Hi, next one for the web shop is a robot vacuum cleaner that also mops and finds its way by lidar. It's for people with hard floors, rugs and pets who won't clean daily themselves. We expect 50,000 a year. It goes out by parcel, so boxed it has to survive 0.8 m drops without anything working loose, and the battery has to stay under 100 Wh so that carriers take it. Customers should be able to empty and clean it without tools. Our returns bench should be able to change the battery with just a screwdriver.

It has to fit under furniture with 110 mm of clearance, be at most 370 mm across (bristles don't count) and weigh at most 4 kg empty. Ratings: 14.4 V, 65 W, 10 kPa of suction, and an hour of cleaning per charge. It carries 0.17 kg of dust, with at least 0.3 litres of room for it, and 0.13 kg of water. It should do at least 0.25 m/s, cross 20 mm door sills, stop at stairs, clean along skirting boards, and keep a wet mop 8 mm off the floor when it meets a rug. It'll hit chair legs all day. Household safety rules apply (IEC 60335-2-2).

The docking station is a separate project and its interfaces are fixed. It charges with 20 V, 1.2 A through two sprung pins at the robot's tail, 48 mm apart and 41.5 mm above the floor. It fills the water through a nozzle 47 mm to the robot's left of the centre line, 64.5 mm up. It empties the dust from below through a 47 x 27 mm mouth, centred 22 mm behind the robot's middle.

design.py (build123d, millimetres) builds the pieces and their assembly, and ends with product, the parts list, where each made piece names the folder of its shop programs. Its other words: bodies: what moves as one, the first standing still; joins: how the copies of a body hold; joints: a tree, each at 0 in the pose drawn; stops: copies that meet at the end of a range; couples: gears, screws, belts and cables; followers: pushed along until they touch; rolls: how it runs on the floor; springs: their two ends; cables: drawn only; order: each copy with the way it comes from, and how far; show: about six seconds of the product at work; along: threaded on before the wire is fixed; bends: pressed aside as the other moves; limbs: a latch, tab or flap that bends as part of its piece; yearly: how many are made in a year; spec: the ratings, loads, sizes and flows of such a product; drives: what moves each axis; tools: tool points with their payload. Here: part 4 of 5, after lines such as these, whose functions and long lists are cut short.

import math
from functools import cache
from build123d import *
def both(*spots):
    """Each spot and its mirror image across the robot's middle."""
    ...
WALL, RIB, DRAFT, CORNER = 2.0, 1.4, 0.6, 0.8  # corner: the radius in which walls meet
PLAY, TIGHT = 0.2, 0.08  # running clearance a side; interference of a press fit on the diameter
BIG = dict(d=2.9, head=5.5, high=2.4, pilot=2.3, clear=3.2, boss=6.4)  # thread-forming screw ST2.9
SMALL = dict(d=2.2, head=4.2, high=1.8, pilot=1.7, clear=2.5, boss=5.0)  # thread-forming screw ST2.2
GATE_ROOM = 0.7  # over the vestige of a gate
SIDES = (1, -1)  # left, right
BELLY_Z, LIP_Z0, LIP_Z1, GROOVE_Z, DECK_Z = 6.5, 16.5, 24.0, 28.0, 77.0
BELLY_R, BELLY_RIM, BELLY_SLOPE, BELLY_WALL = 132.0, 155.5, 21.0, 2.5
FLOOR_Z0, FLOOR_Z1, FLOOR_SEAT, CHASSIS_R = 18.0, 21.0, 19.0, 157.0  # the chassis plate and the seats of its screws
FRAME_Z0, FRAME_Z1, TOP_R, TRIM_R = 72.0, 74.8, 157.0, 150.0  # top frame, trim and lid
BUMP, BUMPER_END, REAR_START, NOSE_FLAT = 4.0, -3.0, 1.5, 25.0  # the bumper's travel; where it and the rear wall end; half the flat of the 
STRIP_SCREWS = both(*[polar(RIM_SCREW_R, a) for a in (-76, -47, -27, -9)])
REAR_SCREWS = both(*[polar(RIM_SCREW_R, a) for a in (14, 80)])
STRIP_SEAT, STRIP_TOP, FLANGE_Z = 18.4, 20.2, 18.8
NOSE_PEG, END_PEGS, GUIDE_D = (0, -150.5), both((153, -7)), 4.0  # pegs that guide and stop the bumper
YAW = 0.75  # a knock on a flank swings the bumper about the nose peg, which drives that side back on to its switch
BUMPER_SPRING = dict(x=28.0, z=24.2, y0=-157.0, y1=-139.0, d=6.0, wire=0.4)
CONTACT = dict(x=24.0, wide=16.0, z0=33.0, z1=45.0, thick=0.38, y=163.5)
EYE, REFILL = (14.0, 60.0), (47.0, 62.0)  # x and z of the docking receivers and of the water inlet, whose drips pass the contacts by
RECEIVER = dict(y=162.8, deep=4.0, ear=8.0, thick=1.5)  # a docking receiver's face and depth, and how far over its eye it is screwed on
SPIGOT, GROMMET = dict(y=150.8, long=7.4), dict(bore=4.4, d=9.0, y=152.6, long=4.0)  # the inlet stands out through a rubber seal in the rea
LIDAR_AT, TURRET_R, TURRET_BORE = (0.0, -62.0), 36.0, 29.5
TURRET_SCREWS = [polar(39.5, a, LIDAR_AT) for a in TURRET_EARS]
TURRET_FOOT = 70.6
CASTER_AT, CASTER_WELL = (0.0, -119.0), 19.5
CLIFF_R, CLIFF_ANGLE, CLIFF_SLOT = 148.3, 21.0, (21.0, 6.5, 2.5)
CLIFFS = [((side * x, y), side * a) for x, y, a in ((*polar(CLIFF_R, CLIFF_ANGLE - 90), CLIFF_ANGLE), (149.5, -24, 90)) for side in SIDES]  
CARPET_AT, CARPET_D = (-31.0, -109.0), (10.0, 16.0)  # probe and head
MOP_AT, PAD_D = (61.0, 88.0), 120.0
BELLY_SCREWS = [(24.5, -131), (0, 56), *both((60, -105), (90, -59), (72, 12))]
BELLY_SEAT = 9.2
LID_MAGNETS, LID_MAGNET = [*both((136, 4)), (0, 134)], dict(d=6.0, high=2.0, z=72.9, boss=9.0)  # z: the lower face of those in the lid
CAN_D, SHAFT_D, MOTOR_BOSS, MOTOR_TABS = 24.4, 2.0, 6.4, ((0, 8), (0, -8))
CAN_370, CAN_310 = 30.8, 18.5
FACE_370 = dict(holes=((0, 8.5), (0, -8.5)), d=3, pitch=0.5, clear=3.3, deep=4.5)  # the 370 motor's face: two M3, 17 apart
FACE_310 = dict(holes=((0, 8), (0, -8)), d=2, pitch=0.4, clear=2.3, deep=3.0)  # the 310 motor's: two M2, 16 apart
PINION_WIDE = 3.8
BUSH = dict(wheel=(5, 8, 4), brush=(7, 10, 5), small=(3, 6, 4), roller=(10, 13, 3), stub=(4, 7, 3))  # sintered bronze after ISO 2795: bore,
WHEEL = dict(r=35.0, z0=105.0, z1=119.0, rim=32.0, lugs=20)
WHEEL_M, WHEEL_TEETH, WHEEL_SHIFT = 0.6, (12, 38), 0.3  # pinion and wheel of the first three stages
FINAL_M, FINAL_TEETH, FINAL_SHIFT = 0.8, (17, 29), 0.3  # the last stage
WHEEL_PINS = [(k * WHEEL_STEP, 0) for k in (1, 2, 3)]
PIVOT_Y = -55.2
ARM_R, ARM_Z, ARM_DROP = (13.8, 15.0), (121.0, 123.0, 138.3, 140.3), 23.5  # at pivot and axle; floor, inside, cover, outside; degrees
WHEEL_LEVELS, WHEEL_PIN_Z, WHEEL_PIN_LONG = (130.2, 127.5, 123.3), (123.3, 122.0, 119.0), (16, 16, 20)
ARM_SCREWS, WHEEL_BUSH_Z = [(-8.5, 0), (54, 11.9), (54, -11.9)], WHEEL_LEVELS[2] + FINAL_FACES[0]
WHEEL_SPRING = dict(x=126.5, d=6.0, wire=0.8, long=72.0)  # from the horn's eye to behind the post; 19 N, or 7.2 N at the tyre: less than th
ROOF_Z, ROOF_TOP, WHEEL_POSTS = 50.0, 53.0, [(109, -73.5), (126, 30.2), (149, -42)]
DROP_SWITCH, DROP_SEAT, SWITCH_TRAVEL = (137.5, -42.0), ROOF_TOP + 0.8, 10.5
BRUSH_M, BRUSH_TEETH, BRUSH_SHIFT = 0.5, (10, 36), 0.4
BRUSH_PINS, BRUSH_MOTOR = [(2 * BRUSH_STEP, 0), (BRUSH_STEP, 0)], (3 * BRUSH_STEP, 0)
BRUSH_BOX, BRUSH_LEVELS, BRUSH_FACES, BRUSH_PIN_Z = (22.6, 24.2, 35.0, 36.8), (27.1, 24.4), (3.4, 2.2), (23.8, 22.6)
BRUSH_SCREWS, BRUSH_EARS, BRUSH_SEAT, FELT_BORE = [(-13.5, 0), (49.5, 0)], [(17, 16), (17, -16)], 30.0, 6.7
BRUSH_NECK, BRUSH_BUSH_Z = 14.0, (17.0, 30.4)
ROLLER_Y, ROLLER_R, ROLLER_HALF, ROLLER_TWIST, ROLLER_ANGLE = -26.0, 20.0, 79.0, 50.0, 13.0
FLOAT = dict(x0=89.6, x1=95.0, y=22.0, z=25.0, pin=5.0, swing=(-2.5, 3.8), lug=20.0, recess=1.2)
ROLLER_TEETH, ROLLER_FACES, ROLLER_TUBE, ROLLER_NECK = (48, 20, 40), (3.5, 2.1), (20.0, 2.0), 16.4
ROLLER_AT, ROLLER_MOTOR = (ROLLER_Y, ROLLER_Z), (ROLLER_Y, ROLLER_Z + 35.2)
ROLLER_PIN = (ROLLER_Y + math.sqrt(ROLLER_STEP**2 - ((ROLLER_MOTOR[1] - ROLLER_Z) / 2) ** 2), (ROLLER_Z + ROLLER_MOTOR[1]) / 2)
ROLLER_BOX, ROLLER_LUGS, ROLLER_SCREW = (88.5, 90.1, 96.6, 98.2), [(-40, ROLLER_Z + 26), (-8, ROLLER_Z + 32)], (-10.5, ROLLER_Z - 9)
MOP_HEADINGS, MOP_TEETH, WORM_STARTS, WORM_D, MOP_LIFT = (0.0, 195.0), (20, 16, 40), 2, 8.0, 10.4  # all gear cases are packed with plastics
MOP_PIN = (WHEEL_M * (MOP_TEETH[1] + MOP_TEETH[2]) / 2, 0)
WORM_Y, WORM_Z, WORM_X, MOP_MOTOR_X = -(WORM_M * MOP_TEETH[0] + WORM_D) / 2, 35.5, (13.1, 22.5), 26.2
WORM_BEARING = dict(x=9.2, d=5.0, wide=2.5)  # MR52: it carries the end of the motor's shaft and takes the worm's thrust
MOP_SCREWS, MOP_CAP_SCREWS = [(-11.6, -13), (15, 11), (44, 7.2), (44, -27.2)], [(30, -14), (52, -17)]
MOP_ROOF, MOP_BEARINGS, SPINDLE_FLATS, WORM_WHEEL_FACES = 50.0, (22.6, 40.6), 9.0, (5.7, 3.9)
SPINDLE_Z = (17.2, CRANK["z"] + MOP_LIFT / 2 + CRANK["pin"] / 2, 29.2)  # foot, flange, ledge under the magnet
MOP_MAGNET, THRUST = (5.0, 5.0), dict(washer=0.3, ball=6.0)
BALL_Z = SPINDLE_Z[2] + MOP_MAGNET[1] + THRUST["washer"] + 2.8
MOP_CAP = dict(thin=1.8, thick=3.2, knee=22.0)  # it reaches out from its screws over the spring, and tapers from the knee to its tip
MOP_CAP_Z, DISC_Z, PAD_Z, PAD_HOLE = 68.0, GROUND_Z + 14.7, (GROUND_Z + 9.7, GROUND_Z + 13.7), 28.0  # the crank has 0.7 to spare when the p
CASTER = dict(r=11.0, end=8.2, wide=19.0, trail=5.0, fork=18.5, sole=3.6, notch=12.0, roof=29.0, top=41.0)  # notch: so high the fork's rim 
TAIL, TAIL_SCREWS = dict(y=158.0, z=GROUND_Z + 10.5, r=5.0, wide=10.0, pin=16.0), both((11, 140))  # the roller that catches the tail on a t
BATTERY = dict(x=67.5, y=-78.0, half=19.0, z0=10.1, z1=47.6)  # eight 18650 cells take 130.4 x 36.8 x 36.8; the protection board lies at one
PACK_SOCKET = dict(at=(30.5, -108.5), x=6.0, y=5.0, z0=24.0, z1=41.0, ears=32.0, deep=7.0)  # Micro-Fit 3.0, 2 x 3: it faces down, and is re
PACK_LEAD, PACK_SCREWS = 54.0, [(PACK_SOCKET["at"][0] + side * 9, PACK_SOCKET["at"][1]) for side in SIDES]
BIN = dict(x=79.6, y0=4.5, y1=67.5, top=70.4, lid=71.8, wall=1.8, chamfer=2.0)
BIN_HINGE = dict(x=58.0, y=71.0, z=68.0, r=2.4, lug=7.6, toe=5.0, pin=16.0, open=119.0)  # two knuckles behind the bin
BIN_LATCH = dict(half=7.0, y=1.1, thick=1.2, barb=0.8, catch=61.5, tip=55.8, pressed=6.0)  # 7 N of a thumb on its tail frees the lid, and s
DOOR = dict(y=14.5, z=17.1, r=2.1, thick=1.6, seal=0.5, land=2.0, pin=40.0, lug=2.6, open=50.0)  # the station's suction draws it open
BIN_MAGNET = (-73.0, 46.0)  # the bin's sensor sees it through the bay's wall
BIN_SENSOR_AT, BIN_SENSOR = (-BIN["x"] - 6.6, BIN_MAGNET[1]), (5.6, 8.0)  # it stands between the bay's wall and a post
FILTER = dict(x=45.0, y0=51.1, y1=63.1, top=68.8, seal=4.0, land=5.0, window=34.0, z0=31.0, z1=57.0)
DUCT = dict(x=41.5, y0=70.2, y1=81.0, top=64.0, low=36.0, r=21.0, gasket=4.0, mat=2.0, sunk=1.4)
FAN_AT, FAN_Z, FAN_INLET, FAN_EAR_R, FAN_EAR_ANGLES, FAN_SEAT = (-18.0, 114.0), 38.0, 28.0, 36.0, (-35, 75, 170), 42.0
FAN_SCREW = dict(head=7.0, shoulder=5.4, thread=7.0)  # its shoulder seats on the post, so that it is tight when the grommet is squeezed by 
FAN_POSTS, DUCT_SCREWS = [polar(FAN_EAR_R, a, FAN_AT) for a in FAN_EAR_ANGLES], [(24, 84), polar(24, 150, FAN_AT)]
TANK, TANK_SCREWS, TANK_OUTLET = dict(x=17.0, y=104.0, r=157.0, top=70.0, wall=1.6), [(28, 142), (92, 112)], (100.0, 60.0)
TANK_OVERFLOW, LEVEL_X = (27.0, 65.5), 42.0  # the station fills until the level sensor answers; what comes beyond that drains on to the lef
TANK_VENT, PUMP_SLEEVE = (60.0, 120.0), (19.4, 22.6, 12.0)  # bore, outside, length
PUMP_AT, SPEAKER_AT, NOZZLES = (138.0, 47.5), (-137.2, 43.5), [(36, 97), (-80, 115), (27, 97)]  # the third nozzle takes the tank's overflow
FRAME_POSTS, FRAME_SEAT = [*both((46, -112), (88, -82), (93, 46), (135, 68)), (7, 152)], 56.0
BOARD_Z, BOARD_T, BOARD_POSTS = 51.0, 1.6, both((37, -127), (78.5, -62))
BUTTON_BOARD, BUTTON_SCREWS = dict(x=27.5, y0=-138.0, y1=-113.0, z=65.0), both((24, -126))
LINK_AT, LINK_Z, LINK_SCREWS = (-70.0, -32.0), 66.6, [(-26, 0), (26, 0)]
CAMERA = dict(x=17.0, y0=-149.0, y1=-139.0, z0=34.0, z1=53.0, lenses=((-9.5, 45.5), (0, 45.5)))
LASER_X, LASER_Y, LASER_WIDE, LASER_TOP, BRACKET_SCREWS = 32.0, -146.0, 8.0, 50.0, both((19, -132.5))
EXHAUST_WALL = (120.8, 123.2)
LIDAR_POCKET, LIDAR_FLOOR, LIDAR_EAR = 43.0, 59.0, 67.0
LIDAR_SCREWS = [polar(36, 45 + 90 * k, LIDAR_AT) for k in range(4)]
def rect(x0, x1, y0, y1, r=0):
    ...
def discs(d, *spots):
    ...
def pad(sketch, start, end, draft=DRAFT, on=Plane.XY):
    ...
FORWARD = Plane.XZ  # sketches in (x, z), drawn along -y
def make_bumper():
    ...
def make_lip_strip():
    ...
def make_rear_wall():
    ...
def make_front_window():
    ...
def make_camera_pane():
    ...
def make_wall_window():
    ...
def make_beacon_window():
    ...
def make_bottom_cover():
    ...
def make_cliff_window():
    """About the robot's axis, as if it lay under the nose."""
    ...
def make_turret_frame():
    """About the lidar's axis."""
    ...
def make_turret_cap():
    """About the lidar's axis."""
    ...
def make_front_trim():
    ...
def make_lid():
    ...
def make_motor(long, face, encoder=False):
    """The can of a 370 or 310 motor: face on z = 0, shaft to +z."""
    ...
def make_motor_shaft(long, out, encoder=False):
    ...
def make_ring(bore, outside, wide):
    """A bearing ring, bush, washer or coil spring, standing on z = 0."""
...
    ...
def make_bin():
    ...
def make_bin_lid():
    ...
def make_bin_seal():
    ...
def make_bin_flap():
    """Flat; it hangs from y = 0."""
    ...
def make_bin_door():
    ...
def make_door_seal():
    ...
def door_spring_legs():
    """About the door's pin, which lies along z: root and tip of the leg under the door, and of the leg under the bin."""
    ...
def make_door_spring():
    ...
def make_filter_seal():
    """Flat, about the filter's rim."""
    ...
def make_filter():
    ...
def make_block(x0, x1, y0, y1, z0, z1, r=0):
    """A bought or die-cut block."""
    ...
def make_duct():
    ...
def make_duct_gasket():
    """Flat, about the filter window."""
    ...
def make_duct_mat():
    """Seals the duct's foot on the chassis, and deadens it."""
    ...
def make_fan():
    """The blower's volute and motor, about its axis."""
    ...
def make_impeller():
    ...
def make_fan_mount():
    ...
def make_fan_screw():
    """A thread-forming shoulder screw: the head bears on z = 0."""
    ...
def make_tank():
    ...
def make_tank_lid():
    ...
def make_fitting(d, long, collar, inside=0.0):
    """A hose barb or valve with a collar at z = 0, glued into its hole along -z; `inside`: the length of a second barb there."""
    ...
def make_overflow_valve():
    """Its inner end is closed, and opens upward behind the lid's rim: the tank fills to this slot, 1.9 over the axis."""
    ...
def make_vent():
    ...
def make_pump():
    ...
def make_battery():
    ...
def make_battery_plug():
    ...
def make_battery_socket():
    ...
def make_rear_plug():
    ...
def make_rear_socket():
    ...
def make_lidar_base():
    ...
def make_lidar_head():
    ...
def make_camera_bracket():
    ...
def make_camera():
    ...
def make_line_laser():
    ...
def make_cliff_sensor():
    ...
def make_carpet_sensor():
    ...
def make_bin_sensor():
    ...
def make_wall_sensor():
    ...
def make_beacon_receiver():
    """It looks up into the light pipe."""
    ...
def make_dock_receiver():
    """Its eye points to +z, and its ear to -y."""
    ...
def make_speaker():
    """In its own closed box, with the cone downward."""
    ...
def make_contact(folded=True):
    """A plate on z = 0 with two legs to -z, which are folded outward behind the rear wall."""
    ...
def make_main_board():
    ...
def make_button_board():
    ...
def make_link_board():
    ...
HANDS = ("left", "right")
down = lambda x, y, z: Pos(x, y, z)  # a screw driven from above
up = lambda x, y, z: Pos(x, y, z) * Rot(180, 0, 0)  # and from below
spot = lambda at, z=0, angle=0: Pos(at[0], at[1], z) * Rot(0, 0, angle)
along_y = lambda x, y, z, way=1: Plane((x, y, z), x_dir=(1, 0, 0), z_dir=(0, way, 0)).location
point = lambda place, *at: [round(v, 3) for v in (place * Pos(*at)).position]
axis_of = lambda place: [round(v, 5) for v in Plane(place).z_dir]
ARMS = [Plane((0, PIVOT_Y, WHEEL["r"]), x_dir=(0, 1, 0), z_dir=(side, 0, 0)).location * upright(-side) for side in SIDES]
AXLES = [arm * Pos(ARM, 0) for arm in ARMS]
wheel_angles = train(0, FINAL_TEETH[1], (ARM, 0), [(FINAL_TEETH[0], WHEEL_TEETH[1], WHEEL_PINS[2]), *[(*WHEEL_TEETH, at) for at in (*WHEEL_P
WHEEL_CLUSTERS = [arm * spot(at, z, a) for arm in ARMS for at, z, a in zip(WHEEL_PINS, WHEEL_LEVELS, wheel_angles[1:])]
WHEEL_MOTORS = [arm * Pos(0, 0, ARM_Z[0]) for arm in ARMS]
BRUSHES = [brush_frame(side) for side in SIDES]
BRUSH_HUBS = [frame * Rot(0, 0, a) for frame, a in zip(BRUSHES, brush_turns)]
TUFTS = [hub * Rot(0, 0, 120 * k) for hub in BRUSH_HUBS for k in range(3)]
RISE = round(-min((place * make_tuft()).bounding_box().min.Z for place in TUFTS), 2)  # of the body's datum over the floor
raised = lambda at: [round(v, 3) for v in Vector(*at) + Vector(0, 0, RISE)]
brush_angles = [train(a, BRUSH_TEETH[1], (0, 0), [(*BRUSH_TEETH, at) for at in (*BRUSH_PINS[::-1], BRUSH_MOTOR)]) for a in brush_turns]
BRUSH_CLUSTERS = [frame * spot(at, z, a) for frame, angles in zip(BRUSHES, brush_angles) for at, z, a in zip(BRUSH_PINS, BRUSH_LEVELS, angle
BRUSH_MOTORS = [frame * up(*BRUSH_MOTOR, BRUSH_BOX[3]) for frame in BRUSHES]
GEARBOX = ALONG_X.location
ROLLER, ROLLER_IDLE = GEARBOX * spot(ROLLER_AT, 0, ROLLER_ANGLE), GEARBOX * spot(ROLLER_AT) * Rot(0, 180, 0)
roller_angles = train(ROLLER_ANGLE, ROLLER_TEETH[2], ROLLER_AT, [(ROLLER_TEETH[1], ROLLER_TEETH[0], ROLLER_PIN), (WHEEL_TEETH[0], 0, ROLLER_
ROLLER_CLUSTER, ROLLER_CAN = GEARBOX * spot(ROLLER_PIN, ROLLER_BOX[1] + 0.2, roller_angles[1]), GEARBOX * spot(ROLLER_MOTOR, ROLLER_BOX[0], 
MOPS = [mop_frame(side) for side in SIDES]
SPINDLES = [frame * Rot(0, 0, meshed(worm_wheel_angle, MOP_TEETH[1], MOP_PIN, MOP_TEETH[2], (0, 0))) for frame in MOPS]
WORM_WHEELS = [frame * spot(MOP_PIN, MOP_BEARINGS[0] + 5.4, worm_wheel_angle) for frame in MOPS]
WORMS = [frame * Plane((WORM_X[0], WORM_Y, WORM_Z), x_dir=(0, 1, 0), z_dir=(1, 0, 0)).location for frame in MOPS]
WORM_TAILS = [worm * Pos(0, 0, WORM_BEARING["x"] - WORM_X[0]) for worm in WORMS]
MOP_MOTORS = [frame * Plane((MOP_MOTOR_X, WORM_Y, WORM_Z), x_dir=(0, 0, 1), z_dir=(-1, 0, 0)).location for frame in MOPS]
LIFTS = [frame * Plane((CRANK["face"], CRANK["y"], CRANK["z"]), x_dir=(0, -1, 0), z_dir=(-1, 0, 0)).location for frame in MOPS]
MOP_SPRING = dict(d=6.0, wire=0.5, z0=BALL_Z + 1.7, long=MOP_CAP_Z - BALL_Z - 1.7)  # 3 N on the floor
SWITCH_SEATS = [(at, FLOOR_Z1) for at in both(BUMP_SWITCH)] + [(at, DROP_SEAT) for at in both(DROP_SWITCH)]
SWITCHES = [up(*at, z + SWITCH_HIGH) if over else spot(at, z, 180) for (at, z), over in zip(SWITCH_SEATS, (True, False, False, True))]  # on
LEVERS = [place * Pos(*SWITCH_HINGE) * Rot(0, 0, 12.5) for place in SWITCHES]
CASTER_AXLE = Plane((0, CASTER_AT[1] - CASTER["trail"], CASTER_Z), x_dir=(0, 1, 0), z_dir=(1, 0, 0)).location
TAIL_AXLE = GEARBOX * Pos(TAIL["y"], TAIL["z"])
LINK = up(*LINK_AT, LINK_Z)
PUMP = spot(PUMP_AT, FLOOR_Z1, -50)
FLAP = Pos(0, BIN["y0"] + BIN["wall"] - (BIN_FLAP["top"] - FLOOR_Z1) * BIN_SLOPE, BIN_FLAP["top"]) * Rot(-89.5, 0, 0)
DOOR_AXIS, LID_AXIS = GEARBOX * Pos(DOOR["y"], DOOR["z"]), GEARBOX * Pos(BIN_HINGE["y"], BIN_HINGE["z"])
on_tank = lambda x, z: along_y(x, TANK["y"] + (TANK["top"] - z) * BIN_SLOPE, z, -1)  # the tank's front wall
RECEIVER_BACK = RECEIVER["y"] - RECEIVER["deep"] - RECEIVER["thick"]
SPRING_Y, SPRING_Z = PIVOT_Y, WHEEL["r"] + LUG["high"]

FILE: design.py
SCREWS = {  # by kind, then by what they fasten
    "Screw ST2.9x9.5": {
        "frame": [down(*s, FRAME_SEAT) for s in FRAME_POSTS], "board": [down(*s, BOARD_Z + BOARD_T) for s in BOARD_POSTS],
        "housings": [down(*s, ROOF_TOP) for s in both(*WHEEL_POSTS)], "brush units": [down(*s, BRUSH_SEAT + WALL) for side in SIDES for s in brush_posts(side)],
        "bracket": [down(*s, CAMERA["z0"]) for s in BRACKET_SCREWS], "belly": [up(*s, BELLY_SEAT) for s in BELLY_SCREWS],
        **{f"{hand} wheel": [axle * up(0, 0, ARM_Z[1] - 14.8)] for hand, axle in zip(HANDS, AXLES)}},
    "Screw ST2.2x6.5": {
        "strip": [up(*s, STRIP_SEAT) for s in STRIP_SCREWS], "rear wall": [up(*s, FLOOR_SEAT) for s in REAR_SCREWS], "mop units": [up(*s, FLOOR_SEAT) for s in mop_screws()],
        "duct": [up(*s, FLOOR_SEAT) for s in DUCT_SCREWS], "tank": [up(*s, FLOOR_SEAT) for s in TANK_SCREWS], "lidar": [down(*s, LIDAR_EAR) for s in LIDAR_SCREWS],
        "turret": [down(*s, TURRET_FOOT + 1.8) for s in TURRET_SCREWS], "buttons": [up(*s, BUTTON_BOARD["z"]) for s in BUTTON_SCREWS],
        "link": [LINK * down(*s, BOARD_T) for s in LINK_SCREWS], "roller cover": [GEARBOX * down(*ROLLER_SCREW, ROLLER_BOX[3])], "tail": [up(*s, FLOOR_Z0 - WALL) for s in TAIL_SCREWS],
        "battery socket": [down(*s, PACK_SOCKET["ears"] + 1.7) for s in PACK_SCREWS],
        "receivers": [along_y(side * EYE[0], RECEIVER_BACK, EYE[1] + RECEIVER["ear"], -1) for side in SIDES],
        **{f"{hand} {use}": places for k, hand in enumerate(HANDS) for use, places in (
            ("arm", [ARMS[k] * down(*s, ARM_Z[3]) for s in ARM_SCREWS]), ("brush cover", [BRUSHES[k] * down(*s, BRUSH_BOX[3]) for s in BRUSH_SCREWS]), ("brush", [BRUSHES[k] * up(0, 0, 9.9)]),
            ("mop cover", [MOPS[k] * down(*s, WORM_Z + WALL) for s in MOP_SCREWS]), ("mop cap", [MOPS[k] * down(*s, MOP_CAP_Z + MOP_CAP["thin"]) for s in MOP_CAP_SCREWS]),
            ("keeper", [MOPS[k] * down(0, 0, SPINDLE_Z[2] - SMALL["high"])]))}},
    "Shoulder screw": {"fan": [down(*s, FAN_SEAT + FAN_SCREW["shoulder"]) for s in FAN_POSTS]},
    "Screw ST1.8x9.5": {"switches": [down(*switch_holes(at)[0], z + SWITCH_HIGH) for at, z in SWITCH_SEATS]},
    "Screw ST2.2x16": {"roller case": [GEARBOX * down(*s, ROLLER_BOX[3]) for s in ROLLER_LUGS]},
    "Screw M3x4": {  # with thread-locking patch, as are the M2
        "roller motor": [ROLLER_CAN * down(*s, ROLLER_BOX[1] - ROLLER_BOX[0]) for s in FACE_370["holes"]],
        **{f"{hand} {use}": places for k, hand in enumerate(HANDS) for use, places in (
            ("wheel motor", [WHEEL_MOTORS[k] * down(*s, ARM_Z[1] - ARM_Z[0]) for s in FACE_370["holes"]]), ("mop motor", [MOP_MOTORS[k] * down(*FACE_370["holes"][1], 0)]))}},
    "Screw M2x4": {f"{hand} brush motor": [motor * down(*s, BRUSH_BOX[3] - BRUSH_BOX[2]) for s in FACE_310["holes"]] for hand, motor in zip(HANDS, BRUSH_MOTORS)},
}


def screws(use):
    """The names of the screws that fasten one thing."""
    for kind, uses in SCREWS.items():
        seats = [name for name, places in uses.items() for _ in places]
        if use in uses:
            return [f"{kind}-{k + 1}" for k, name in enumerate(seats) if name == use]


def copies(piece, places):
    return [place * piece for place in places]


def screw_copies(kind, piece):
    return copies(piece, [place for places in SCREWS[kind].values() for place in places])


def make_silencer():
    return make_block(-92, -60, EXHAUST_WALL[1], EXHAUST_WALL[1] + 5, FLOOR_Z1 + CORNER, FLOOR_Z1 + CORNER + 40)  # lines the exhaust chamber, clear of the fan's outlet


def make_battery_pad():
    return make_block(-60, 60, BATTERY["y"] - 12, BATTERY["y"] + 12, BELLY_Z + BELLY_WALL, BELLY_Z + BELLY_WALL + 1.5, 3)


def make_fan_seal():
    return make_ring(FAN_INLET, 40, 3)


def make_felt_washer():
    return make_ring(FELT_BORE, BRUSH_NECK, 1)


def make_wheel_spring():
    """Its coils as a tube, and a hook at each end; its length counts to the middle of the hooks' wire."""
    d, wire, long = WHEEL_SPRING["d"], WHEEL_SPRING["wire"], WHEEL_SPRING["long"]
    mean = d - wire
    with BuildPart() as spring:
        pad(discs(d) - discs(mean - wire), mean, long - mean, 0)
        hooks, roots = [(0, mean / 2), (0, long - mean / 2)], [rect(-mean / 2, mean / 2, z, z + wire) for z in (mean, long - mean - wire)]
        pad((discs(d, *hooks) & rect(-d, d, 0, long)) - discs(mean - wire, *hooks) + roots, -wire / 2, wire / 2, 0, FORWARD)
    return spring.part


def make_mop_spring():
    return make_ring(MOP_SPRING["d"] - 2 * MOP_SPRING["wire"], MOP_SPRING["d"], MOP_SPRING["long"])


def make_bumper_spring():
    return make_ring(BUMPER_SPRING["d"] - 2 * BUMPER_SPRING["wire"], BUMPER_SPRING["d"], BUMPER_SPRING["y1"] - BUMPER_SPRING["y0"])


if __name__ == "__main__":
    HERE, TURRET, FAN, SWIVEL = Location(), spot(LIDAR_AT), spot(FAN_AT), spot(CASTER_AT, 0, 180)
    hepa, magnet = FILTER, LID_MAGNET
    assembly = Compound(children=[
        HERE * make_chassis(),  # Chassis-1
        HERE * make_bottom_cover(),  # Bottom cover-1
        *copies(make_cliff_window(), [Rot(0, 0, side * CLIFF_ANGLE) for side in SIDES]),  # Cliff window
        HERE * make_top_frame(),  # Top frame-1
        HERE * make_rear_wall(),  # Rear wall-1
        HERE * make_front_trim(),  # Front trim-1
        HERE * make_lid(),  # Lid-1
        *copies(make_pin(magnet["d"], magnet["high"]), [spot(at, z) for z in (magnet["z"], magnet["z"] - PLAY - magnet["high"]) for at in LID_MAGNETS]),  # Lid magnet
        HERE * make_keypad(),  # Keypad-1
        TURRET * make_turret_frame(),  # Turret frame-1
        TURRET * make_turret_cap(),  # Turret cap-1
        TURRET * make_lidar_base(),  # Lidar base-1
        TURRET * make_lidar_head(),  # Lidar head-1
        HERE * make_bumper(),  # Bumper-1
        HERE * make_lip_strip(),  # Lip strip-1
        HERE * make_front_window(),  # Front window-1
        HERE * make_camera_pane(),  # Camera pane-1
        HERE * make_wall_window(),  # Wall window-1
        HERE * make_wall_sensor(),  # Wall sensor-1
        HERE * make_beacon_window(),  # Beacon window-1
        HERE * make_beacon_receiver(),  # Beacon receiver-1
        *copies(make_bumper_spring(), [along_y(side * BUMPER_SPRING["x"], BUMPER_SPRING["y0"], BUMPER_SPRING["z"]) for side in SIDES]),  # Bumper spring
        *copies(make_switch_case(), SWITCHES),  # Switch case
        *copies(make_switch_lever(), LEVERS),  # Switch lever
        ARMS[0] * make_wheel_case(1),  # Left wheel case-1
        ARMS[1] * make_wheel_case(-1),  # Right wheel case-1
        HERE * make_wheel_housing(1),  # Left wheel housing-1
        HERE * make_wheel_housing(-1),  # Right wheel housing-1
        *copies(make_wheel_cover(), ARMS),  # Wheel cover
        *copies(make_motor(CAN_370, FACE_370, encoder=True), WHEEL_MOTORS),  # Wheel motor
        *copies(make_motor_shaft(CAN_370, 17, encoder=True), WHEEL_MOTORS),  # Wheel motor shaft
        *copies(make_pinion(), [*[arm * spot((0, 0), ARM_Z[2] - GATE_ROOM - PINION_WIDE, wheel_angles[0]) for arm in ARMS], GEARBOX * spot(ROLLER_MOTOR, ROLLER_BOX[2] - GATE_ROOM - PINION_WIDE, roller_angles[0])]),  # Pinion
        *copies(make_wheel_cluster(), WHEEL_CLUSTERS[:2] + WHEEL_CLUSTERS[3:5]),  # Wheel cluster
        *copies(make_final_cluster(), WHEEL_CLUSTERS[2::3]),  # Final cluster
        *copies(make_pin(2, WHEEL_PIN_LONG[2]), [arm * spot(WHEEL_PINS[2], WHEEL_PIN_Z[2]) for arm in ARMS]),  # Long gear pin
        *copies(make_pin(2, WHEEL_PIN_LONG[0]), [*[arm * spot(at, z) for arm in ARMS for at, z in zip(WHEEL_PINS[:2], WHEEL_PIN_Z)], *[mop * spot(MOP_PIN, MOP_BEARINGS[0] + 1.2) for mop in MOPS]]),  # Gear pin
        *copies(make_wheel_gear(), AXLES),  # Wheel gear
        *copies(make_ring(8, 10.6, 5), [axle * Pos(0, 0, ARM_Z[1] - 5) for axle in AXLES]),  # Wheel bearing inner
        *copies(make_ring(11, 16, 5), [axle * Pos(0, 0, ARM_Z[1] - 5) for axle in AXLES]),  # Wheel bearing outer
        *copies(make_bush("wheel"), [axle * Pos(0, 0, WHEEL_BUSH_Z) for axle in AXLES]),  # Wheel bush
        *copies(make_wheel_hub(), AXLES),  # Wheel hub
        *copies(make_tyre(), AXLES),  # Tyre
        *copies(make_wheel_spring(), [along_y(side * WHEEL_SPRING["x"], SPRING_Y, SPRING_Z) for side in SIDES]),  # Wheel spring
        BRUSHES[0] * make_brush_case(1),  # Left brush case-1
        BRUSHES[1] * make_brush_case(-1),  # Right brush case-1
        *copies(make_brush_cover(), BRUSHES),  # Brush cover
        *copies(make_motor(CAN_310, FACE_310), BRUSH_MOTORS),  # Brush motor
        *copies(make_motor_shaft(CAN_310, 6.6), BRUSH_MOTORS),  # Brush motor shaft
        *copies(make_brush_pinion(), [frame * spot(BRUSH_MOTOR, 30.1, angles[0]) for frame, angles in zip(BRUSHES, brush_angles)]),  # Brush pinion
        *copies(make_brush_cluster(), BRUSH_CLUSTERS),  # Brush cluster
        *copies(make_pin(1.5, 12), [frame * spot(at, z) for frame in BRUSHES for at, z in zip(BRUSH_PINS, BRUSH_PIN_Z)]),  # Brush pin
        *copies(make_brush_gear(), BRUSH_HUBS),  # Brush gear
        *copies(make_felt_washer(), [frame * Pos(0, 0, BRUSH_BUSH_Z[0] - 1) for frame in BRUSHES]),  # Felt washer
        *copies(make_bush("brush"), [frame * Pos(0, 0, BRUSH_BUSH_Z[0]) for frame in BRUSHES]),  # Brush bush
        *copies(make_bush("small"), [*[frame * Pos(0, 0, BRUSH_BUSH_Z[1]) for frame in BRUSHES], ROLLER_IDLE * Pos(0, 0, ROLLER_HALF + 2.4)]),  # Small bush
        *copies(make_brush_hub(), BRUSH_HUBS),  # Brush hub
        *copies(make_brush_arms(), BRUSH_HUBS),  # Brush arms
        *copies(make_tuft(), TUFTS),  # Tuft
        HERE * make_roller_housing(),  # Roller housing-1
        GEARBOX * make_roller_case(),  # Roller case-1
        GEARBOX * make_roller_cover(),  # Roller cover-1
        ROLLER_CAN * make_motor(CAN_370, FACE_370),  # Roller motor-1
        ROLLER_CAN * make_motor_shaft(CAN_370, 7.8),  # Roller motor shaft-1
        ROLLER_CLUSTER * make_roller_cluster(),  # Roller cluster-1
        GEARBOX * spot(ROLLER_PIN, ROLLER_BOX[0]) * make_pin(2, 10),  # Roller gear pin-1
        ROLLER * make_roller_gear(),  # Roller gear-1
        ROLLER * make_roller_tube(),  # Roller tube-1
        ROLLER * make_roller_blades(),  # Roller blades-1
        *copies(make_bristle_strip(), [ROLLER * Rot(0, 0, 120 * k) for k in range(3)]),  # Bristle strip
        ROLLER * make_roller_drive_end(),  # Roller drive end-1
        ROLLER_IDLE * make_roller_idle_end(),  # Roller idle end-1
        ROLLER_IDLE * Pos(0, 0, ROLLER_HALF - 4.5) * make_pin(3, 12),  # Roller pin-1
        ROLLER * Pos(0, 0, ROLLER_BOX[1] - BUSH["roller"][2]) * make_bush("roller"),  # Roller bush-1
        ROLLER * Pos(0, 0, ROLLER_BOX[2]) * make_bush("stub"),  # Stub bush-1
        ROLLER_IDLE * Rot(0, 0, 180) * make_roller_cap(),  # Roller cap-1
        HERE * make_roller_guard(),  # Roller guard-1
        HERE * make_scraper(),  # Scraper-1
        HERE * make_bellows(),  # Bellows-1
        *copies(make_mop_case(), MOPS),  # Mop case
        *copies(make_mop_cover(), MOPS),  # Mop cover
        *copies(make_mop_cap(), MOPS),  # Mop cap
        *copies(make_motor(CAN_370, FACE_370), MOP_MOTORS),  # Mop motor
        *copies(make_motor_shaft(CAN_370, MOP_MOTOR_X - WORM_BEARING["x"]), MOP_MOTORS),  # Mop motor shaft
        *copies(make_worm(), WORMS),  # Worm
        *copies(make_ring(SHAFT_D, 3.2, WORM_BEARING["wide"]), WORM_TAILS),  # Worm bearing inner
        *copies(make_ring(3.5, WORM_BEARING["d"], WORM_BEARING["wide"]), WORM_TAILS),  # Worm bearing outer
        *copies(make_worm_wheel(), WORM_WHEELS),  # Worm wheel
        *copies(make_mop_gear(), SPINDLES),  # Mop gear
        *copies(make_ring(15, 17.9, 5), [mop * Pos(0, 0, z) for mop in MOPS for z in MOP_BEARINGS]),  # Mop bearing inner
        *copies(make_ring(18.3, 24, 5), [mop * Pos(0, 0, z) for mop in MOPS for z in MOP_BEARINGS]),  # Mop bearing outer
        *copies(make_spindle(), SPINDLES),  # Spindle

        *copies(make_pin(*MOP_MAGNET), [mop * Pos(0, 0, SPINDLE_Z[2]) for mop in MOPS]),  # Magnet
        *copies(make_ring(2.2, 5, THRUST["washer"]), [mop * Pos(0, 0, SPINDLE_Z[2] + MOP_MAGNET[1]) for mop in MOPS]),  # Thrust washer
        *copies(make_ball(), [mop * Pos(0, 0, BALL_Z) for mop in MOPS]),  # Thrust ball
        *copies(make_mop_spring(), [mop * Pos(0, 0, MOP_SPRING["z0"]) for mop in MOPS]),  # Mop spring
        *copies(make_lift_motor(), LIFTS),  # Lift motor
        *copies(make_lift_shaft(), LIFTS),  # Lift motor shaft
        *copies(make_crank(), LIFTS),  # Crank
        *copies(make_block(6, 14, -7, -2, MOP_CAP_Z - 2.6, MOP_CAP_Z), MOPS),  # Lift sensor
        *copies(make_mop_disc(), SPINDLES),  # Mop disc
        *copies(make_ring(80, 102, DISC_Z - PAD_Z[1]), [mop * Pos(0, 0, PAD_Z[1]) for mop in MOPS]),  # Hook tape
        *copies(make_mop_pad(), SPINDLES),  # Mop pad
        SWIVEL * make_caster_fork(),  # Caster fork-1
        SWIVEL * make_caster_stem(),  # Caster stem-1
        SWIVEL * Pos(0, 0, STEM_GROOVE[1] + 0.02) * make_clip(),  # Caster clip-1
        CASTER_AXLE * make_caster_roller(),  # Caster roller-1
        CASTER_AXLE * Pos(0, 0, -12) * make_pin(2.5, 24),  # Caster pin-1
        HERE * make_tail_bracket(),  # Tail bracket-1
        TAIL_AXLE * make_tail_roller(),  # Tail roller-1
        TAIL_AXLE * Pos(0, 0, -TAIL["pin"] / 2) * make_pin(2, TAIL["pin"]),  # Tail pin-1
        HERE * make_bin(),  # Bin-1
        HERE * make_bin_lid(),  # Bin lid-1
        FLAP * make_bin_flap(),  # Bin flap-1
        *copies(make_pin(2, BIN_HINGE["pin"]), [LID_AXIS * Pos(0, 0, side * BIN_HINGE["x"] - BIN_HINGE["pin"] / 2) for side in SIDES]),  # Bin lid pin
        HERE * make_bin_door(),  # Bin door-1
        HERE * make_door_seal(),  # Door seal-1
        DOOR_AXIS * Pos(0, 0, -DOOR["pin"] / 2) * make_pin(2, DOOR["pin"]),  # Door pin-1
        DOOR_AXIS * make_door_spring(),  # Door spring-1
        spot(BIN_MAGNET, FLOOR_Z1 + 0.1) * make_pin(magnet["d"], magnet["high"]),  # Bin magnet-1
        spot(BIN_SENSOR_AT) * make_bin_sensor(),  # Bin sensor-1
        HERE * make_bin_seal(),  # Bin seal-1
        HERE * make_filter(),  # Filter-1
        along_y(0, hepa["y1"] + hepa["seal"], 0, -1) * make_filter_seal(),  # Filter seal-1
        HERE * make_block(-hepa["x"], hepa["x"], hepa["y0"] - 1.5, hepa["y0"], FLOOR_Z1 + BIN["wall"], hepa["top"]),  # Mesh-1
        HERE * make_duct_mat(),  # Duct mat-1
        HERE * make_duct(),  # Duct-1
        along_y(0, DUCT["y0"] + 0.2, 0, -1) * make_duct_gasket(),  # Duct gasket-1
        FAN * Pos(0, 0, DUCT["low"]) * make_fan_seal(),  # Fan seal-1
        FAN * make_fan(),  # Fan-1
        FAN * make_impeller(),  # Impeller-1
        *copies(make_fan_mount(), [spot(at, FAN_SEAT) for at in FAN_POSTS]),  # Fan mount
        HERE * make_silencer(),  # Silencer-1
        HERE * make_tank(),  # Tank-1
        HERE * make_tank_lid(),  # Tank lid-1
        on_tank(*TANK_OUTLET) * make_fitting(4, 6, 6, inside=3),  # Tank outlet-1
        on_tank(*TANK_OVERFLOW) * make_overflow_valve(),  # Overflow valve-1
        on_tank(LEVEL_X, 48) * Rot(0.5, 0, 0) * make_block(-4, 4, -20, 20, 0, 1.2),  # Level sensor-1
        along_y(REFILL[0], SPIGOT["y"], REFILL[1]) * make_fitting(6, SPIGOT["long"], 7, inside=2),  # Refill valve-1
        along_y(REFILL[0], GROMMET["y"], REFILL[1]) * make_ring(GROMMET["bore"], GROMMET["d"], GROMMET["long"]),  # Refill grommet-1
        spot(TANK_VENT, TANK["top"] + TANK["wall"]) * make_vent(),  # Tank vent-1
        PUMP * make_pump(),  # Pump-1
        PUMP * make_ring(*PUMP_SLEEVE),  # Pump sleeve-1
        HERE * make_battery(),  # Battery-1
        HERE * make_battery_socket(),  # Battery socket-1
        HERE * make_battery_plug(),  # Battery plug-1
        HERE * make_rear_socket(),  # Rear socket-1
        HERE * make_rear_plug(),  # Rear plug-1
        HERE * make_battery_pad(),  # Battery pad-1
        Pos(0, 0, BOARD_Z) * make_main_board(),  # Main board-1
        Pos(0, 0, BUTTON_BOARD["z"]) * make_button_board(),  # Button board-1
        LINK * make_link_board(),  # Link board-1
        HERE * make_camera_bracket(),  # Camera bracket-1
        HERE * make_camera(),  # Camera-1
        *copies(make_line_laser(), [Pos(side * LASER_X, 0) for side in SIDES]),  # Line laser
        *copies(make_cliff_sensor(), [spot(at, 0, a) for at, a in CLIFFS]),  # Cliff sensor
        spot(CARPET_AT) * make_carpet_sensor(),  # Carpet sensor-1
        *copies(make_dock_receiver(), [along_y(side * EYE[0], RECEIVER["y"], EYE[1]) for side in SIDES]),  # Dock receiver
        *copies(make_contact(), [along_y(side * CONTACT["x"], CONTACT["y"] - 1.4, (CONTACT["z0"] + CONTACT["z1"]) / 2) for side in SIDES]),  # Charging contact
        spot(SPEAKER_AT, FLOOR_Z1) * make_speaker(),  # Speaker-1
        HERE * make_block(75, 110, -108, -97, FRAME_Z0 - 0.4, FRAME_Z0),  # Antenna-1
        *screw_copies("Screw ST2.9x9.5", make_screw(2.9, 9.5, 5.5, 2.4, 2.3)),  # Screw ST2.9x9.5
        *screw_copies("Shoulder screw", make_fan_screw()),  # Shoulder screw
        *screw_copies("Screw ST1.8x9.5", make_screw(1.8, 9.5, 3.4, 1.5, 1.4)),  # Screw ST1.8x9.5
        *screw_copies("Screw ST2.2x6.5", make_screw(2.2, 6.5, 4.2, 1.8, 1.8)),  # Screw ST2.2x6.5
        *screw_copies("Screw ST2.2x16", make_screw(2.2, 16, 4.2, 1.8, 1.8)),  # Screw ST2.2x16
        *screw_copies("Screw M3x4", make_screw(3, 4, 5.6, 2.4, 0.4)),  # Screw M3x4
        *screw_copies("Screw M2x4", make_screw(2, 4, 4, 1.6, 0.3)),  # Screw M2x4
    ])
    assembly.locate(Pos(0, 0, RISE))


# ======================================================================== the product

WHITE, BLACK, GREY, IVORY, SMOKE, POM = "white plastic", "black plastic", "dark grey plastic", "#efeadb plastic", "#121214 plastic", "acetal (POM)"
NYLON = "PA6-GF30"  # for the gears that carry the wheels' torque
MADE = {
    ("PC-ABS V0", WHITE): ["Chassis", "Bottom cover"],  # they enclose the battery
    ("ABS", WHITE): ["Top frame", "Rear wall", "Front trim", "Lid", "Turret frame", "Turret cap", "Bumper", "Lip strip", "Tail bracket", "Tank", "Tank lid"],
    ("ABS", BLACK): ["Left wheel case", "Right wheel case", "Left wheel housing", "Right wheel housing", "Wheel cover", "Wheel hub", "Left brush case", "Right brush case", "Brush cover", "Brush hub",
                     "Roller housing", "Roller guard", "Roller case", "Roller cover", "Roller tube", "Roller drive end", "Roller idle end", "Roller cap", "Mop cap", "Duct", "Camera bracket"],
    ("ABS", GREY): ["Mop disc", "Bin lid", "Bin door"],
    ("ABS", "clear"): ["Bin"],
    ("PC", SMOKE): ["Front window", "Wall window", "Beacon window", "Cliff window"],
    (POM, IVORY): ["Pinion", "Brush pinion", "Brush cluster", "Brush gear", "Roller cluster", "Roller gear",
                   "Worm wheel", "Mop gear", "Spindle", "Crank"],
    (NYLON, GREY): ["Wheel cluster", "Final cluster", "Wheel gear"],
    (POM, BLACK): ["Mop case", "Mop cover", "Caster roller", "Tail roller"],
    (POM, GREY): ["Caster fork"],
    ("TPE", "black rubber"): ["Tyre", "Brush arms", "Roller blades"],
    ("rubber EPDM", "black rubber"): ["Bellows", "Scraper", "Bin flap", "Door seal"],
    ("silicone", WHITE): ["Keypad"],
    ("foam", "dark grey foam"): ["Bin seal", "Filter seal", "Duct gasket", "Duct mat", "Fan seal", "Battery pad"],
    ("felt", "grey felt"): ["Mop pad", "Felt washer"],
    ("spring steel", "steel"): ["Wheel spring", "Mop spring", "Bumper spring"],
    ("stainless spring steel 301", "stainless steel"): ["Door spring"],
    ("brass C360", "brass"): ["Worm"],
    ("cold-heading steel C10C", "zinc steel"): ["Caster stem"],
    ("phosphor bronze", "nickel"): ["Charging contact"],
    ("FR4", "green plastic"): ["Main board", "Button board", "Link board"],
}
pieces = {name: {"folder": name.lower().replace(" ", "_"), "material": material, "finish": finish} for (material, finish), names in MADE.items() for name in names}


def buy(name, what, material, finish, grams, **more):
    pieces[name] = {"bought": what, "material": material, "finish": finish, "grams": grams, **more}


def buy_motor(name, what, grams, shaft, face=None):
    tapped = [{"male": False, "d": face["d"], "pitch": face["pitch"], "from": [*s, 0], "to": [*s, -face["deep"]]} for s in face["holes"]] if face else []
    buy(name, what, "steel", "zinc steel", grams, threads=tapped)
    buy(f"{name} shaft", what, "steel", "steel", shaft)


buy_motor("Wheel motor", "brushed DC motor 370, 12 V 8 W, 5600 rpm, knurled shaft, with Hall encoder", 60, 1.5, FACE_370)
buy_motor("Roller motor", "brushed DC motor 370, 12 V 14 W, 9600 rpm, knurled shaft", 56, 0.9, FACE_370)
buy_motor("Mop motor", "brushed DC motor 370, 12 V 8 W, 5600 rpm, long knurled shaft", 56, 1.1, FACE_370)
buy_motor("Brush motor", "brushed DC motor 310, 12 V 2 W, 8000 rpm, knurled shaft", 26, 0.5, FACE_310)
buy_motor("Lift motor", "N20 gear motor 12 V 1 W, 30 rpm, D shaft", 8.5, 0.9)
LIDAR, BLOWER, SWITCH = "triangulation lidar with brushless motor, 5 V 2 W, 300 rpm", "brushless suction fan motor 14.4 V 45 W, 10 kPa, with driver and tachometer", "snap-action lever switch 12.8 x 5.8, 30 V 0.1 A, on leads"
TAIL_BEARING = "miniature ball bearing MR52ZZ, 2 x 5 x 2.5"
buy("Lidar base", LIDAR, "ABS", BLACK, 115), buy("Lidar head", LIDAR, "ABS", SMOKE, 60)
buy("Fan", BLOWER, "PC", BLACK, 165), buy("Impeller", BLOWER, "PC", GREY, 30)
buy("Worm bearing inner", TAIL_BEARING, "bearing steel 100Cr6", "steel", 0.08), buy("Worm bearing outer", TAIL_BEARING, "bearing steel 100Cr6", "steel", 0.12)
buy("Switch case", SWITCH, "pbt", BLACK, 0.5), buy("Switch lever", SWITCH, "stainless steel 301", "stainless steel", 0.1)
buy("Battery", "lithium-ion pack 4S2P 18650, 14.4 V 5200 mAh, with protection board, thermistor and leads", "PVC", "blue plastic", 400)
buy("Battery plug", "Micro-Fit 3.0 plug 2 x 3, 7 A a pin, crimped on the pack's leads", "PA6", BLACK, 1.5)
buy("Rear socket", "wire-to-wire socket, 8 poles, 2 A, on leads", "PA6", IVORY, 0.8), buy("Rear plug", "wire-to-wire plug, 8 poles, 2 A, on leads", "PA6", IVORY, 0.6)
buy("Pump", "twin-outlet diaphragm water pump 12 V 1.5 W with anti-drip valves", "acetal (POM)", IVORY, 38)
buy("Camera", "camera module with fill light, 3.3 V", "PC", BLACK, 10), buy("Camera pane", "tinted cover glass 35 x 19 x 1", "glass", "#55565a plastic", 1.7)
buy("Line laser", "infrared line laser module 3.3 V 0.05 W, class 1", "PC", BLACK, 4), buy("Cliff sensor", "infrared cliff sensor 3.3 V in a PC housing", "PC", SMOKE, 3)
buy("Wall sensor", "infrared wall distance sensor 3.3 V", "PC", BLACK, 5), buy("Carpet sensor", "ultrasonic carpet sensor 300 kHz, 3.3 V", "ABS", BLACK, 4)
buy("Dock receiver", "infrared docking receiver 38 kHz, 3.3 V", "PC", SMOKE, 1), buy("Lift sensor", "reflective optical switch 3.3 V", "PC", BLACK, 0.5)
buy("Speaker", "voice loudspeaker 23 mm in a closed box, 8 ohm 1 W", "ABS", BLACK, 6), buy("Antenna", "adhesive film antenna 2.4 GHz", "PET", BLACK, 1)
buy("Filter", "pleated HEPA filter H13 90 x 46 x 12 in an ABS frame", "ABS", WHITE, 16), buy("Mesh", "nylon mesh prefilter 90 x 46", "PA6", "grey plastic", 4)
buy("Silencer", "open-cell silencer foam 32 x 40 x 5", "foam", "dark grey foam", 0.4), buy("Fan mount", "rubber mounting grommet 4 x 6 x 8, groove 2", "rubber", "black rubber", 0.2)
buy("Shoulder screw", "thread-forming shoulder screw for grommets ST2.9 x 7, shoulder 4 x 5.4, cross recess", "steel", "zinc steel", 1.3,
    threads=[{"male": True, "d": BIG["d"], "pitch": -1.1, "from": [0, 0, -FAN_SCREW["shoulder"]], "to": [0, 0, -FAN_SCREW["shoulder"] - FAN_SCREW["thread"]]}])
buy("Tank outlet", "bulkhead barb for 2 mm hose", "ABS", IVORY, 0.1), buy("Refill valve", "duckbill check valve in a 6 mm body", "ABS", IVORY, 0.2)
buy("Overflow valve", "duckbill check valve in a bulkhead barb for 2 mm hose, inner end closed and slotted on top, made to order", "ABS", IVORY, 0.1), buy("Refill grommet", "rubber sleeve 4.4 x 9 x 4", "rubber EPDM", "black rubber", 0.2)
buy("Level sensor", "self-adhesive capacitive level strip 40 x 8, 3.3 V", "PET", BLACK, 0.6), buy("Bin sensor", "Hall switch 3.3 V, 2.5 mT, in a housing", "PC", BLACK, 0.3)
buy("Beacon receiver", "infrared beacon receiver 38 kHz, 3.3 V", "PC", SMOKE, 0.2)
buy("Tank vent", "self-adhesive watertight vent membrane 8 mm", "PET", WHITE, 0.02), buy("Pump sleeve", "rubber sleeve for a 20 mm pump, 12 long", "rubber", "black rubber", 1.4)
buy("Hook tape", "self-adhesive hook tape ring 102 x 80", "PA6", WHITE, 1.2), buy("Battery socket", "Micro-Fit 3.0 panel socket 2 x 3, 7 A a pin, on leads", "PA6", BLACK, 3)
buy("Tuft", "nylon bristle tuft 4 x 1.3", "PA6", BLACK, 0.4, flexible=True), buy("Bristle strip", "nylon bristle strip 158 x 8", "PA6", BLACK, 3)
for name, size, grams in (("Roller pin", "3 x 12", 0.7), ("Caster pin", "2.5 x 24", 0.9), ("Tail pin", "2 x 16", 0.4), ("Bin lid pin", "2 x 16", 0.4), ("Door pin", "2 x 40", 1.0)):
    buy(name, f"axle pin {size}, knurled at one end", "stainless steel 303", "stainless steel", grams)  # the knurl stands 0.1 proud and is not drawn
for kind, (bore, outside, long) in BUSH.items():
    buy(f"{kind.title()} bush", f"sintered bronze bush {bore} x {outside} x {long}", "sintered bronze", "bronze", round(0.0053 * (outside**2 - bore**2) * long, 1))
pieces |= {name: {"bought": what} for name, what in {
    "Wheel bearing inner": "BEARING 688", "Wheel bearing outer": "BEARING 688", "Mop bearing inner": "BEARING 6802", "Mop bearing outer": "BEARING 6802",
    "Gear pin": "ISO2338 2x16", "Long gear pin": "ISO2338 2x20", "Roller gear pin": "ISO2338 2x10", "Brush pin": "ISO2338 1.5x12",
    "Magnet": "MAGNET 5x5", "Lid magnet": "MAGNET 6x2", "Bin magnet": "MAGNET 6x2", "Thrust washer": "NYLON M2", "Thrust ball": "BALL 6", "Caster clip": "DIN6799 4",
    "Screw ST2.9x9.5": "TAPPING 2.9x9.5", "Screw ST1.8x9.5": "TAPPING 1.8x9.5",
    "Screw ST2.2x6.5": "TAPPING 2.2x6.5", "Screw ST2.2x16": "TAPPING 2.2x16", "Screw M3x4": "ISO7045 M3x4", "Screw M2x4": "ISO7045 M2x4"}.items()}

bodies, joints, couples, joins, stops, followers, springs, drives, modules = {"body": []}, [], [], [], [], [], [], [], []
X, Y, Z = [1, 0, 0], [0, 1, 0], [0, 0, 1]
minus = lambda way: [-v for v in way]
one = lambda *names: [f"{name}-1" for name in names]
many = lambda name, count, first=0: [f"{name}-{first + k + 1}" for k in range(count)]


def joint(name, on, at, axis, members, kind="hinge", **more):
    bodies[name] = members
    joints.append({"name": name, "type": kind, "on": on, "moves": name, "at": raised(at), "axis": axis, **more})


def gear_train(on, axis, driver, stages):
    """From an output joint back to its motor; stages: (joint, place, copies, teeth driven / teeth driving)."""
    for name, place, members, ratio in stages:
        joint(name, on, point(place, 0, 0, 0), axis, members)
        couples.append({"follows": name, "drive": driver, "ratio": -ratio, "between": [members[0], bodies[driver][0]]})
        driver = name


def drive(name, motor, rotor, rated, peak, rpm):
    drives.append({"joint": name, "by": [motor, rotor], "rated": rated, "peak": peak, "speed": rpm * 6, "brake": False})


def put(names, way=None, travel=30, **more):
    return {"put": [names] if isinstance(names, str) else names, **({"from": way, "travel": travel} if way else {}), **more}


def group(name, *steps):
    modules.append({"group": name, "steps": list(steps)})


joint("bumper", "body", (*NOSE_PEG, FLANGE_Z), Y, one("Bumper", "Lip strip", "Front window", "Camera pane", "Wall window", "Wall sensor", "Beacon window", "Beacon receiver") + screws("strip"), "turn-slide",
      about=Z, range={"slide": [0, BUMP], "turn": [-YAW, YAW]}, after={"bumper.slide": BUMP / 2})
joint("lid", "body", (0, 70, FRAME_Z1), Z, ["Lid-1", *many("Lid magnet", 3)], "slide", range=[0, 160], loose=True)  # three pairs of magnets hold it
joint("bin", "body", (0, 36, 45), Z, one("Bin", "Bin flap", "Bin magnet", "Door pin", "Door spring", "Filter", "Filter seal", "Mesh"), "slide", range=[0, 60], comes_out=True, after={"lid": 160}, holds_by=one("Duct gasket", "Bin"))
joint("bin lid", "bin", point(LID_AXIS, 0, 0, 0), minus(X), one("Bin lid", "Bin seal") + many("Bin lid pin", 2), range=[0, BIN_HINGE["open"]], after={"lid": 160, "bin": 60, "bin latch": BIN_LATCH["pressed"]}, holds_by=one("Bin lid", "Bin"))
joint("bin door", "bin", point(DOOR_AXIS, 0, 0, 0), minus(X), one("Bin door", "Door seal"), range=[0, DOOR["open"]], holds_by="load")
springs.append({"copy": "Door spring-1", **{end: [body, raised(point(DOOR_AXIS, *tip))] for end, body, (_, tip) in zip(("to", "from"), ("bin door", "bin"), door_spring_legs())}})
joint("lidar", "body", (*LIDAR_AT, 72), Z, ["Lidar head-1"])
joint("fan", "body", (*FAN_AT, FAN_Z + 20), Z, ["Impeller-1"])
joint("caster swivel", "body", (*CASTER_AT, CASTER["roof"]), Z, one("Caster fork", "Caster stem", "Caster clip", "Caster pin"))
joint("caster roller", "caster swivel", point(CASTER_AXLE, 0, 0, 0), X, ["Caster roller-1"])
joint("tail roller", "body", point(TAIL_AXLE, 0, 0, 0), X, ["Tail roller-1"])
drive("lidar", "Lidar base-1", "Lidar head-1", 0.004, 0.01, 300), drive("fan", "Fan-1", "Impeller-1", 0.01, 0.015, 36000)
stops += [{"joint": "bumper.slide", "at": at, "between": one("Lip strip", "Chassis")} for at in (0, BUMP)]
stops += [{"joint": "lid", "at": 0, "between": one("Lid", "Top frame")}, {"joint": "bin", "at": 0, "between": one("Bin", "Chassis")}]
stops += [{"joint": "bin lid", "at": BIN_HINGE["open"], "between": one("Bin lid", "Bin")}, {"joint": "bin door", "at": 0, "between": one("Door seal", "Bin")}]

# the roller floats on the floor, which lifts it; off the floor it drops to its lower stop
joint("roller float", "body", (0, FLOAT["y"], FLOAT["z"]), minus(X), one("Roller housing", "Roller case", "Roller cover", "Roller motor", "Roller gear pin", "Roller bush", "Stub bush", "Roller cap", "Roller guard", "Scraper", "Bellows")
      + ["Small bush-3"] + screws("roller cover") + screws("roller case") + screws("roller motor"), range=list(FLOAT["swing"]), holds_by="load", lifted=True)
joint("roller", "roller float", point(ROLLER, 0, 0, 0), X, one("Roller gear", "Roller tube", "Roller blades", "Roller drive end", "Roller idle end", "Roller pin") + many("Bristle strip", 3))
gear_train("roller float", X, "roller", [("roller cluster", ROLLER_CLUSTER, ["Roller cluster-1"], ROLLER_TEETH[2] / ROLLER_TEETH[1]),
                                         ("roller rotor", ROLLER_CAN, ["Pinion-3", "Roller motor shaft-1"], ROLLER_TEETH[0] / WHEEL_TEETH[0])])
drive("roller", "Roller motor-1", "Roller motor shaft-1", 0.06, 0.15, 1200)
stops += [{"joint": "roller float", "at": at, "between": one("Roller housing", other)} for at, other in zip(FLOAT["swing"], ("Bottom cover", "Chassis"))]

for k, (side, hand) in enumerate(zip(SIDES, HANDS)):
    own = lambda *names: [f"{name}-{k + 1}" for name in names]
    of = lambda name: f"{name}-{k + 1}"
    out, inward = [side, 0, 0], [-side, 0, 0]

    # wheel module
    case, housing, arm, wheel = f"{hand.title()} wheel case-1", f"{hand.title()} wheel housing-1", f"{hand} wheel arm", f"{hand} wheel"
    pins, clusters, pivot = many("Gear pin", 2, 2 * k) + own("Long gear pin"), many("Wheel cluster", 2, 2 * k) + own("Final cluster"), (side * WHEEL_SPRING["x"], PIVOT_Y, WHEEL["r"])
    joint(arm, "body", pivot, minus(X), [case, *own("Wheel cover", "Wheel bush", "Wheel motor", "Wheel bearing outer"), *pins, *screws(f"{hand} arm"), *screws(f"{hand} wheel motor")], range=[0, ARM_DROP], lifted=True)
    joint(wheel, arm, point(AXLES[k], 0, 0, (WHEEL["z0"] + WHEEL["z1"]) / 2), X, own("Wheel gear", "Wheel hub", "Tyre", "Wheel bearing inner") + screws(wheel))
    ratios = [WHEEL_TEETH[1] / WHEEL_TEETH[0]] * 2 + [FINAL_TEETH[1] / FINAL_TEETH[0]]
    gear_train(arm, X, wheel, [(f"{wheel} gear {n + 1}", WHEEL_CLUSTERS[3 * k + n], [clusters[n]], ratios[n]) for n in (2, 1, 0)] + [(f"{wheel} rotor", WHEEL_MOTORS[k], own("Pinion", "Wheel motor shaft"), ratios[0])])
    drive(wheel, *own("Wheel motor", "Wheel motor shaft"), 0.35, 0.6, 80)
    stops += [{"joint": arm, "at": at, "between": [case, housing]} for at in (0, ARM_DROP)]
    springs.append({"copy": of("Wheel spring"), "from": [arm, raised((pivot[0], SPRING_Y, SPRING_Z))], "to": ["body", raised((pivot[0], SPRING_Y + WHEEL_SPRING["long"], SPRING_Z))]})
    joins += [[pin, case, "press"] for pin in pins] + [[of("Wheel bearing outer"), case, "press"], [*own("Wheel bearing inner", "Wheel gear"), "press"], [*own("Pinion", "Wheel motor shaft"), "press"], [*own("Tyre", "Wheel hub"), "overmould"],
              [*own("Wheel bush", "Wheel cover"), "press"]]
    group(f"{hand} wheel cover", put(of("Wheel cover")), put(of("Wheel bush"), inward))
    group(f"{hand} tyre", put(of("Wheel hub")), put(of("Tyre"), in_place="poured"))
    group(arm, put(case), put(own("Wheel motor", "Wheel motor shaft"), inward, 40), put(screws(f"{hand} wheel motor"), out), put(own("Wheel bearing inner", "Wheel bearing outer"), out), put(pins, out),
          put(of("Wheel gear"), out, 40), *[put(clusters[n], out) for n in (2, 1, 0)], put(of("Pinion"), out), put(f"@{hand} wheel cover", out), put(screws(f"{hand} arm"), out), put(f"@{hand} tyre", inward), put(screws(wheel), inward))

    # switches behind the bumper and over the wheel arm
    for name, n, presser in ((f"{hand} bumper switch", k, "Bumper-1"), (f"{hand} drop switch", k + 2, case)):
        joint(name, "body", point(LEVERS[n], 0, 0, 0), minus(axis_of(LEVERS[n])), [f"Switch lever-{n + 1}"], range=[0, SWITCH_TRAVEL])
        followers.append({"joint": name, "between": [f"Switch lever-{n + 1}", presser], "toward": -1})
    s = BUMPER_SPRING
    springs.append({"copy": of("Bumper spring"), "from": ["bumper", raised((side * s["x"], s["y0"], s["z"]))], "to": ["body", raised((side * s["x"], s["y1"], s["z"]))]})

    # side brush
    case, brush, way = f"{hand.title()} brush case-1", f"{hand} brush", axis_of(BRUSHES[k])
    pins, clusters, tufts, ratio = many("Brush pin", 2, 2 * k), many("Brush cluster", 2, 2 * k), many("Tuft", 3, 3 * k), BRUSH_TEETH[1] / BRUSH_TEETH[0]
    joint(brush, "body", point(BRUSHES[k], 0, 0, BRUSH_BOX[0]), way, own("Brush gear", "Brush hub", "Brush arms") + tufts + screws(brush))
    gear_train("body", way, brush, [(f"{brush} gear {n + 1}", BRUSH_CLUSTERS[2 * k + n], [clusters[n]], ratio) for n in (1, 0)] + [(f"{brush} rotor", BRUSH_MOTORS[k], own("Brush pinion", "Brush motor shaft"), ratio)])
    drive(brush, *own("Brush motor", "Brush motor shaft"), 0.04, 0.14, 170)
    joins += [[pin, case, "press"] for pin in pins] + [[of("Brush arms"), tuft, "overmould"] for tuft in tufts] + [[*own("Brush pinion", "Brush motor shaft"), "press"], [*own("Brush arms", "Brush hub"), "press"], [of("Felt washer"), case, "glue"],
              [of("Brush bush"), case, "press"], [*own("Small bush", "Brush cover"), "press"]]
    group(f"{brush} motor", put(of("Brush cover")), put(of("Small bush"), minus(way)), put(own("Brush motor", "Brush motor shaft"), way), put(screws(f"{brush} motor"), minus(way)), put(of("Brush pinion"), minus(way)))
    group(f"{brush} drive", put(case), put(of("Brush bush"), minus(way)), put(pins, way), put(of("Brush gear"), way), put(clusters[1], way), put(clusters[0], way), put(f"@{brush} motor", way), put(screws(f"{brush} cover"), way), put(of("Felt washer"), minus(way)))
    group(f"{brush} arms", put(tufts), put(of("Brush arms"), in_place="poured"))
    group(brush, put(of("Brush hub")), put(f"@{brush} arms", way, 60))

    # mop: the spindle slides through its gear, and a spring keeps its flange on the lifting crank
    mop, lift, crank, centre = f"{hand} mop", f"{hand} mop lift", f"{hand} lift crank", (side * MOP_AT[0], MOP_AT[1])
    inner, outer, pin, motor_way = many("Mop bearing inner", 2, 2 * k), many("Mop bearing outer", 2, 2 * k), f"Gear pin-{5 + k}", axis_of(MOP_MOTORS[k])
    joint(mop, "body", (*centre, WORM_Z), Z, [of("Mop gear"), *inner])
    joint(lift, mop, (*centre, WORM_Z), Z, own("Spindle", "Magnet", "Thrust washer", "Thrust ball", "Mop disc", "Hook tape", "Mop pad") + screws(f"{hand} keeper"), "slide", range=[-MOP_LIFT, 0])
    gear_train("body", Z, mop, [(f"{mop} worm wheel", WORM_WHEELS[k], [of("Worm wheel")], MOP_TEETH[2] / MOP_TEETH[1])])
    gear_train("body", motor_way, f"{mop} worm wheel", [(f"{mop} rotor", WORMS[k], own("Worm", "Mop motor shaft", "Worm bearing inner"), -MOP_TEETH[0] / WORM_STARTS)])
    joint(crank, "body", point(LIFTS[k], 0, 0, 0), axis_of(LIFTS[k]), own("Crank", "Lift motor shaft"), range=[0, 180])
    followers.append({"joint": lift, "between": own("Spindle", "Crank"), "toward": -1})
    springs.append({"copy": of("Mop spring"), "from": [lift, raised((*centre, MOP_SPRING["z0"]))], "to": ["body", raised((*centre, MOP_CAP_Z))]})
    drive(mop, *own("Mop motor", "Mop motor shaft"), 0.15, 0.3, 180), drive(crank, *own("Lift motor", "Lift motor shaft"), 0.06, 0.25, 30)
    joins += [[pin, of("Mop case"), "press"], [outer[0], of("Mop case"), "press"], [outer[1], of("Mop cover"), "press"], [inner[0], of("Mop gear"), "press"], [inner[1], of("Mop gear"), "press"], [*own("Worm", "Mop motor shaft"), "press"],
              [*own("Worm bearing inner", "Mop motor shaft"), "press"], [*own("Crank", "Lift motor shaft"), "press"],
              [of("Magnet"), screws(f"{hand} keeper")[0], "magnet"], [*own("Hook tape", "Mop disc"), "glue"], [*own("Lift sensor", "Mop cap"), "glue"]]
    joins.append([*own("Mop pad", "Hook tape"), "glue"])  # the pad's loops cling to the hooks, and it peels off for washing
    group(f"{mop} motor", put(own("Mop motor", "Mop motor shaft")), put(screws(f"{mop} motor"), motor_way), put(of("Worm"), motor_way), put(own("Worm bearing inner", "Worm bearing outer"), motor_way),
          put(of("Worm wheel"), axis_of(MOPS[k] * Rot(-90, 0, 0))))  # worm and wheel go into the case in mesh
    group(crank, put(own("Lift motor", "Lift motor shaft")), put(of("Crank"), motor_way))
    group(f"{mop} spindle", put(of("Spindle")), put(of("Magnet"), Z, 45), put(of("Thrust washer"), Z, 45), put(of("Thrust ball"), Z, 45))
    group(f"{mop} cap", put(of("Mop cap")), put(of("Lift sensor"), minus(Z)))
    group(f"{mop} drive", put(of("Mop case")), put([inner[0], outer[0]], Z), put(pin, Z), put(of("Mop gear"), Z), put(f"@{mop} motor", Z), put([inner[1], outer[1]], Z), put(of("Mop cover"), Z),
          put(screws(f"{mop} cover"), Z), put(f"@{crank}", Z), put(f"@{mop} spindle", Z, 60), put(of("Mop spring"), Z), put(f"@{mop} cap", Z), put(screws(f"{mop} cap"), Z))
    group(f"{mop} disc", put(of("Mop disc")), put(screws(f"{hand} keeper"), Z), put(of("Hook tape"), minus(Z)), put(of("Mop pad"), minus(Z)))
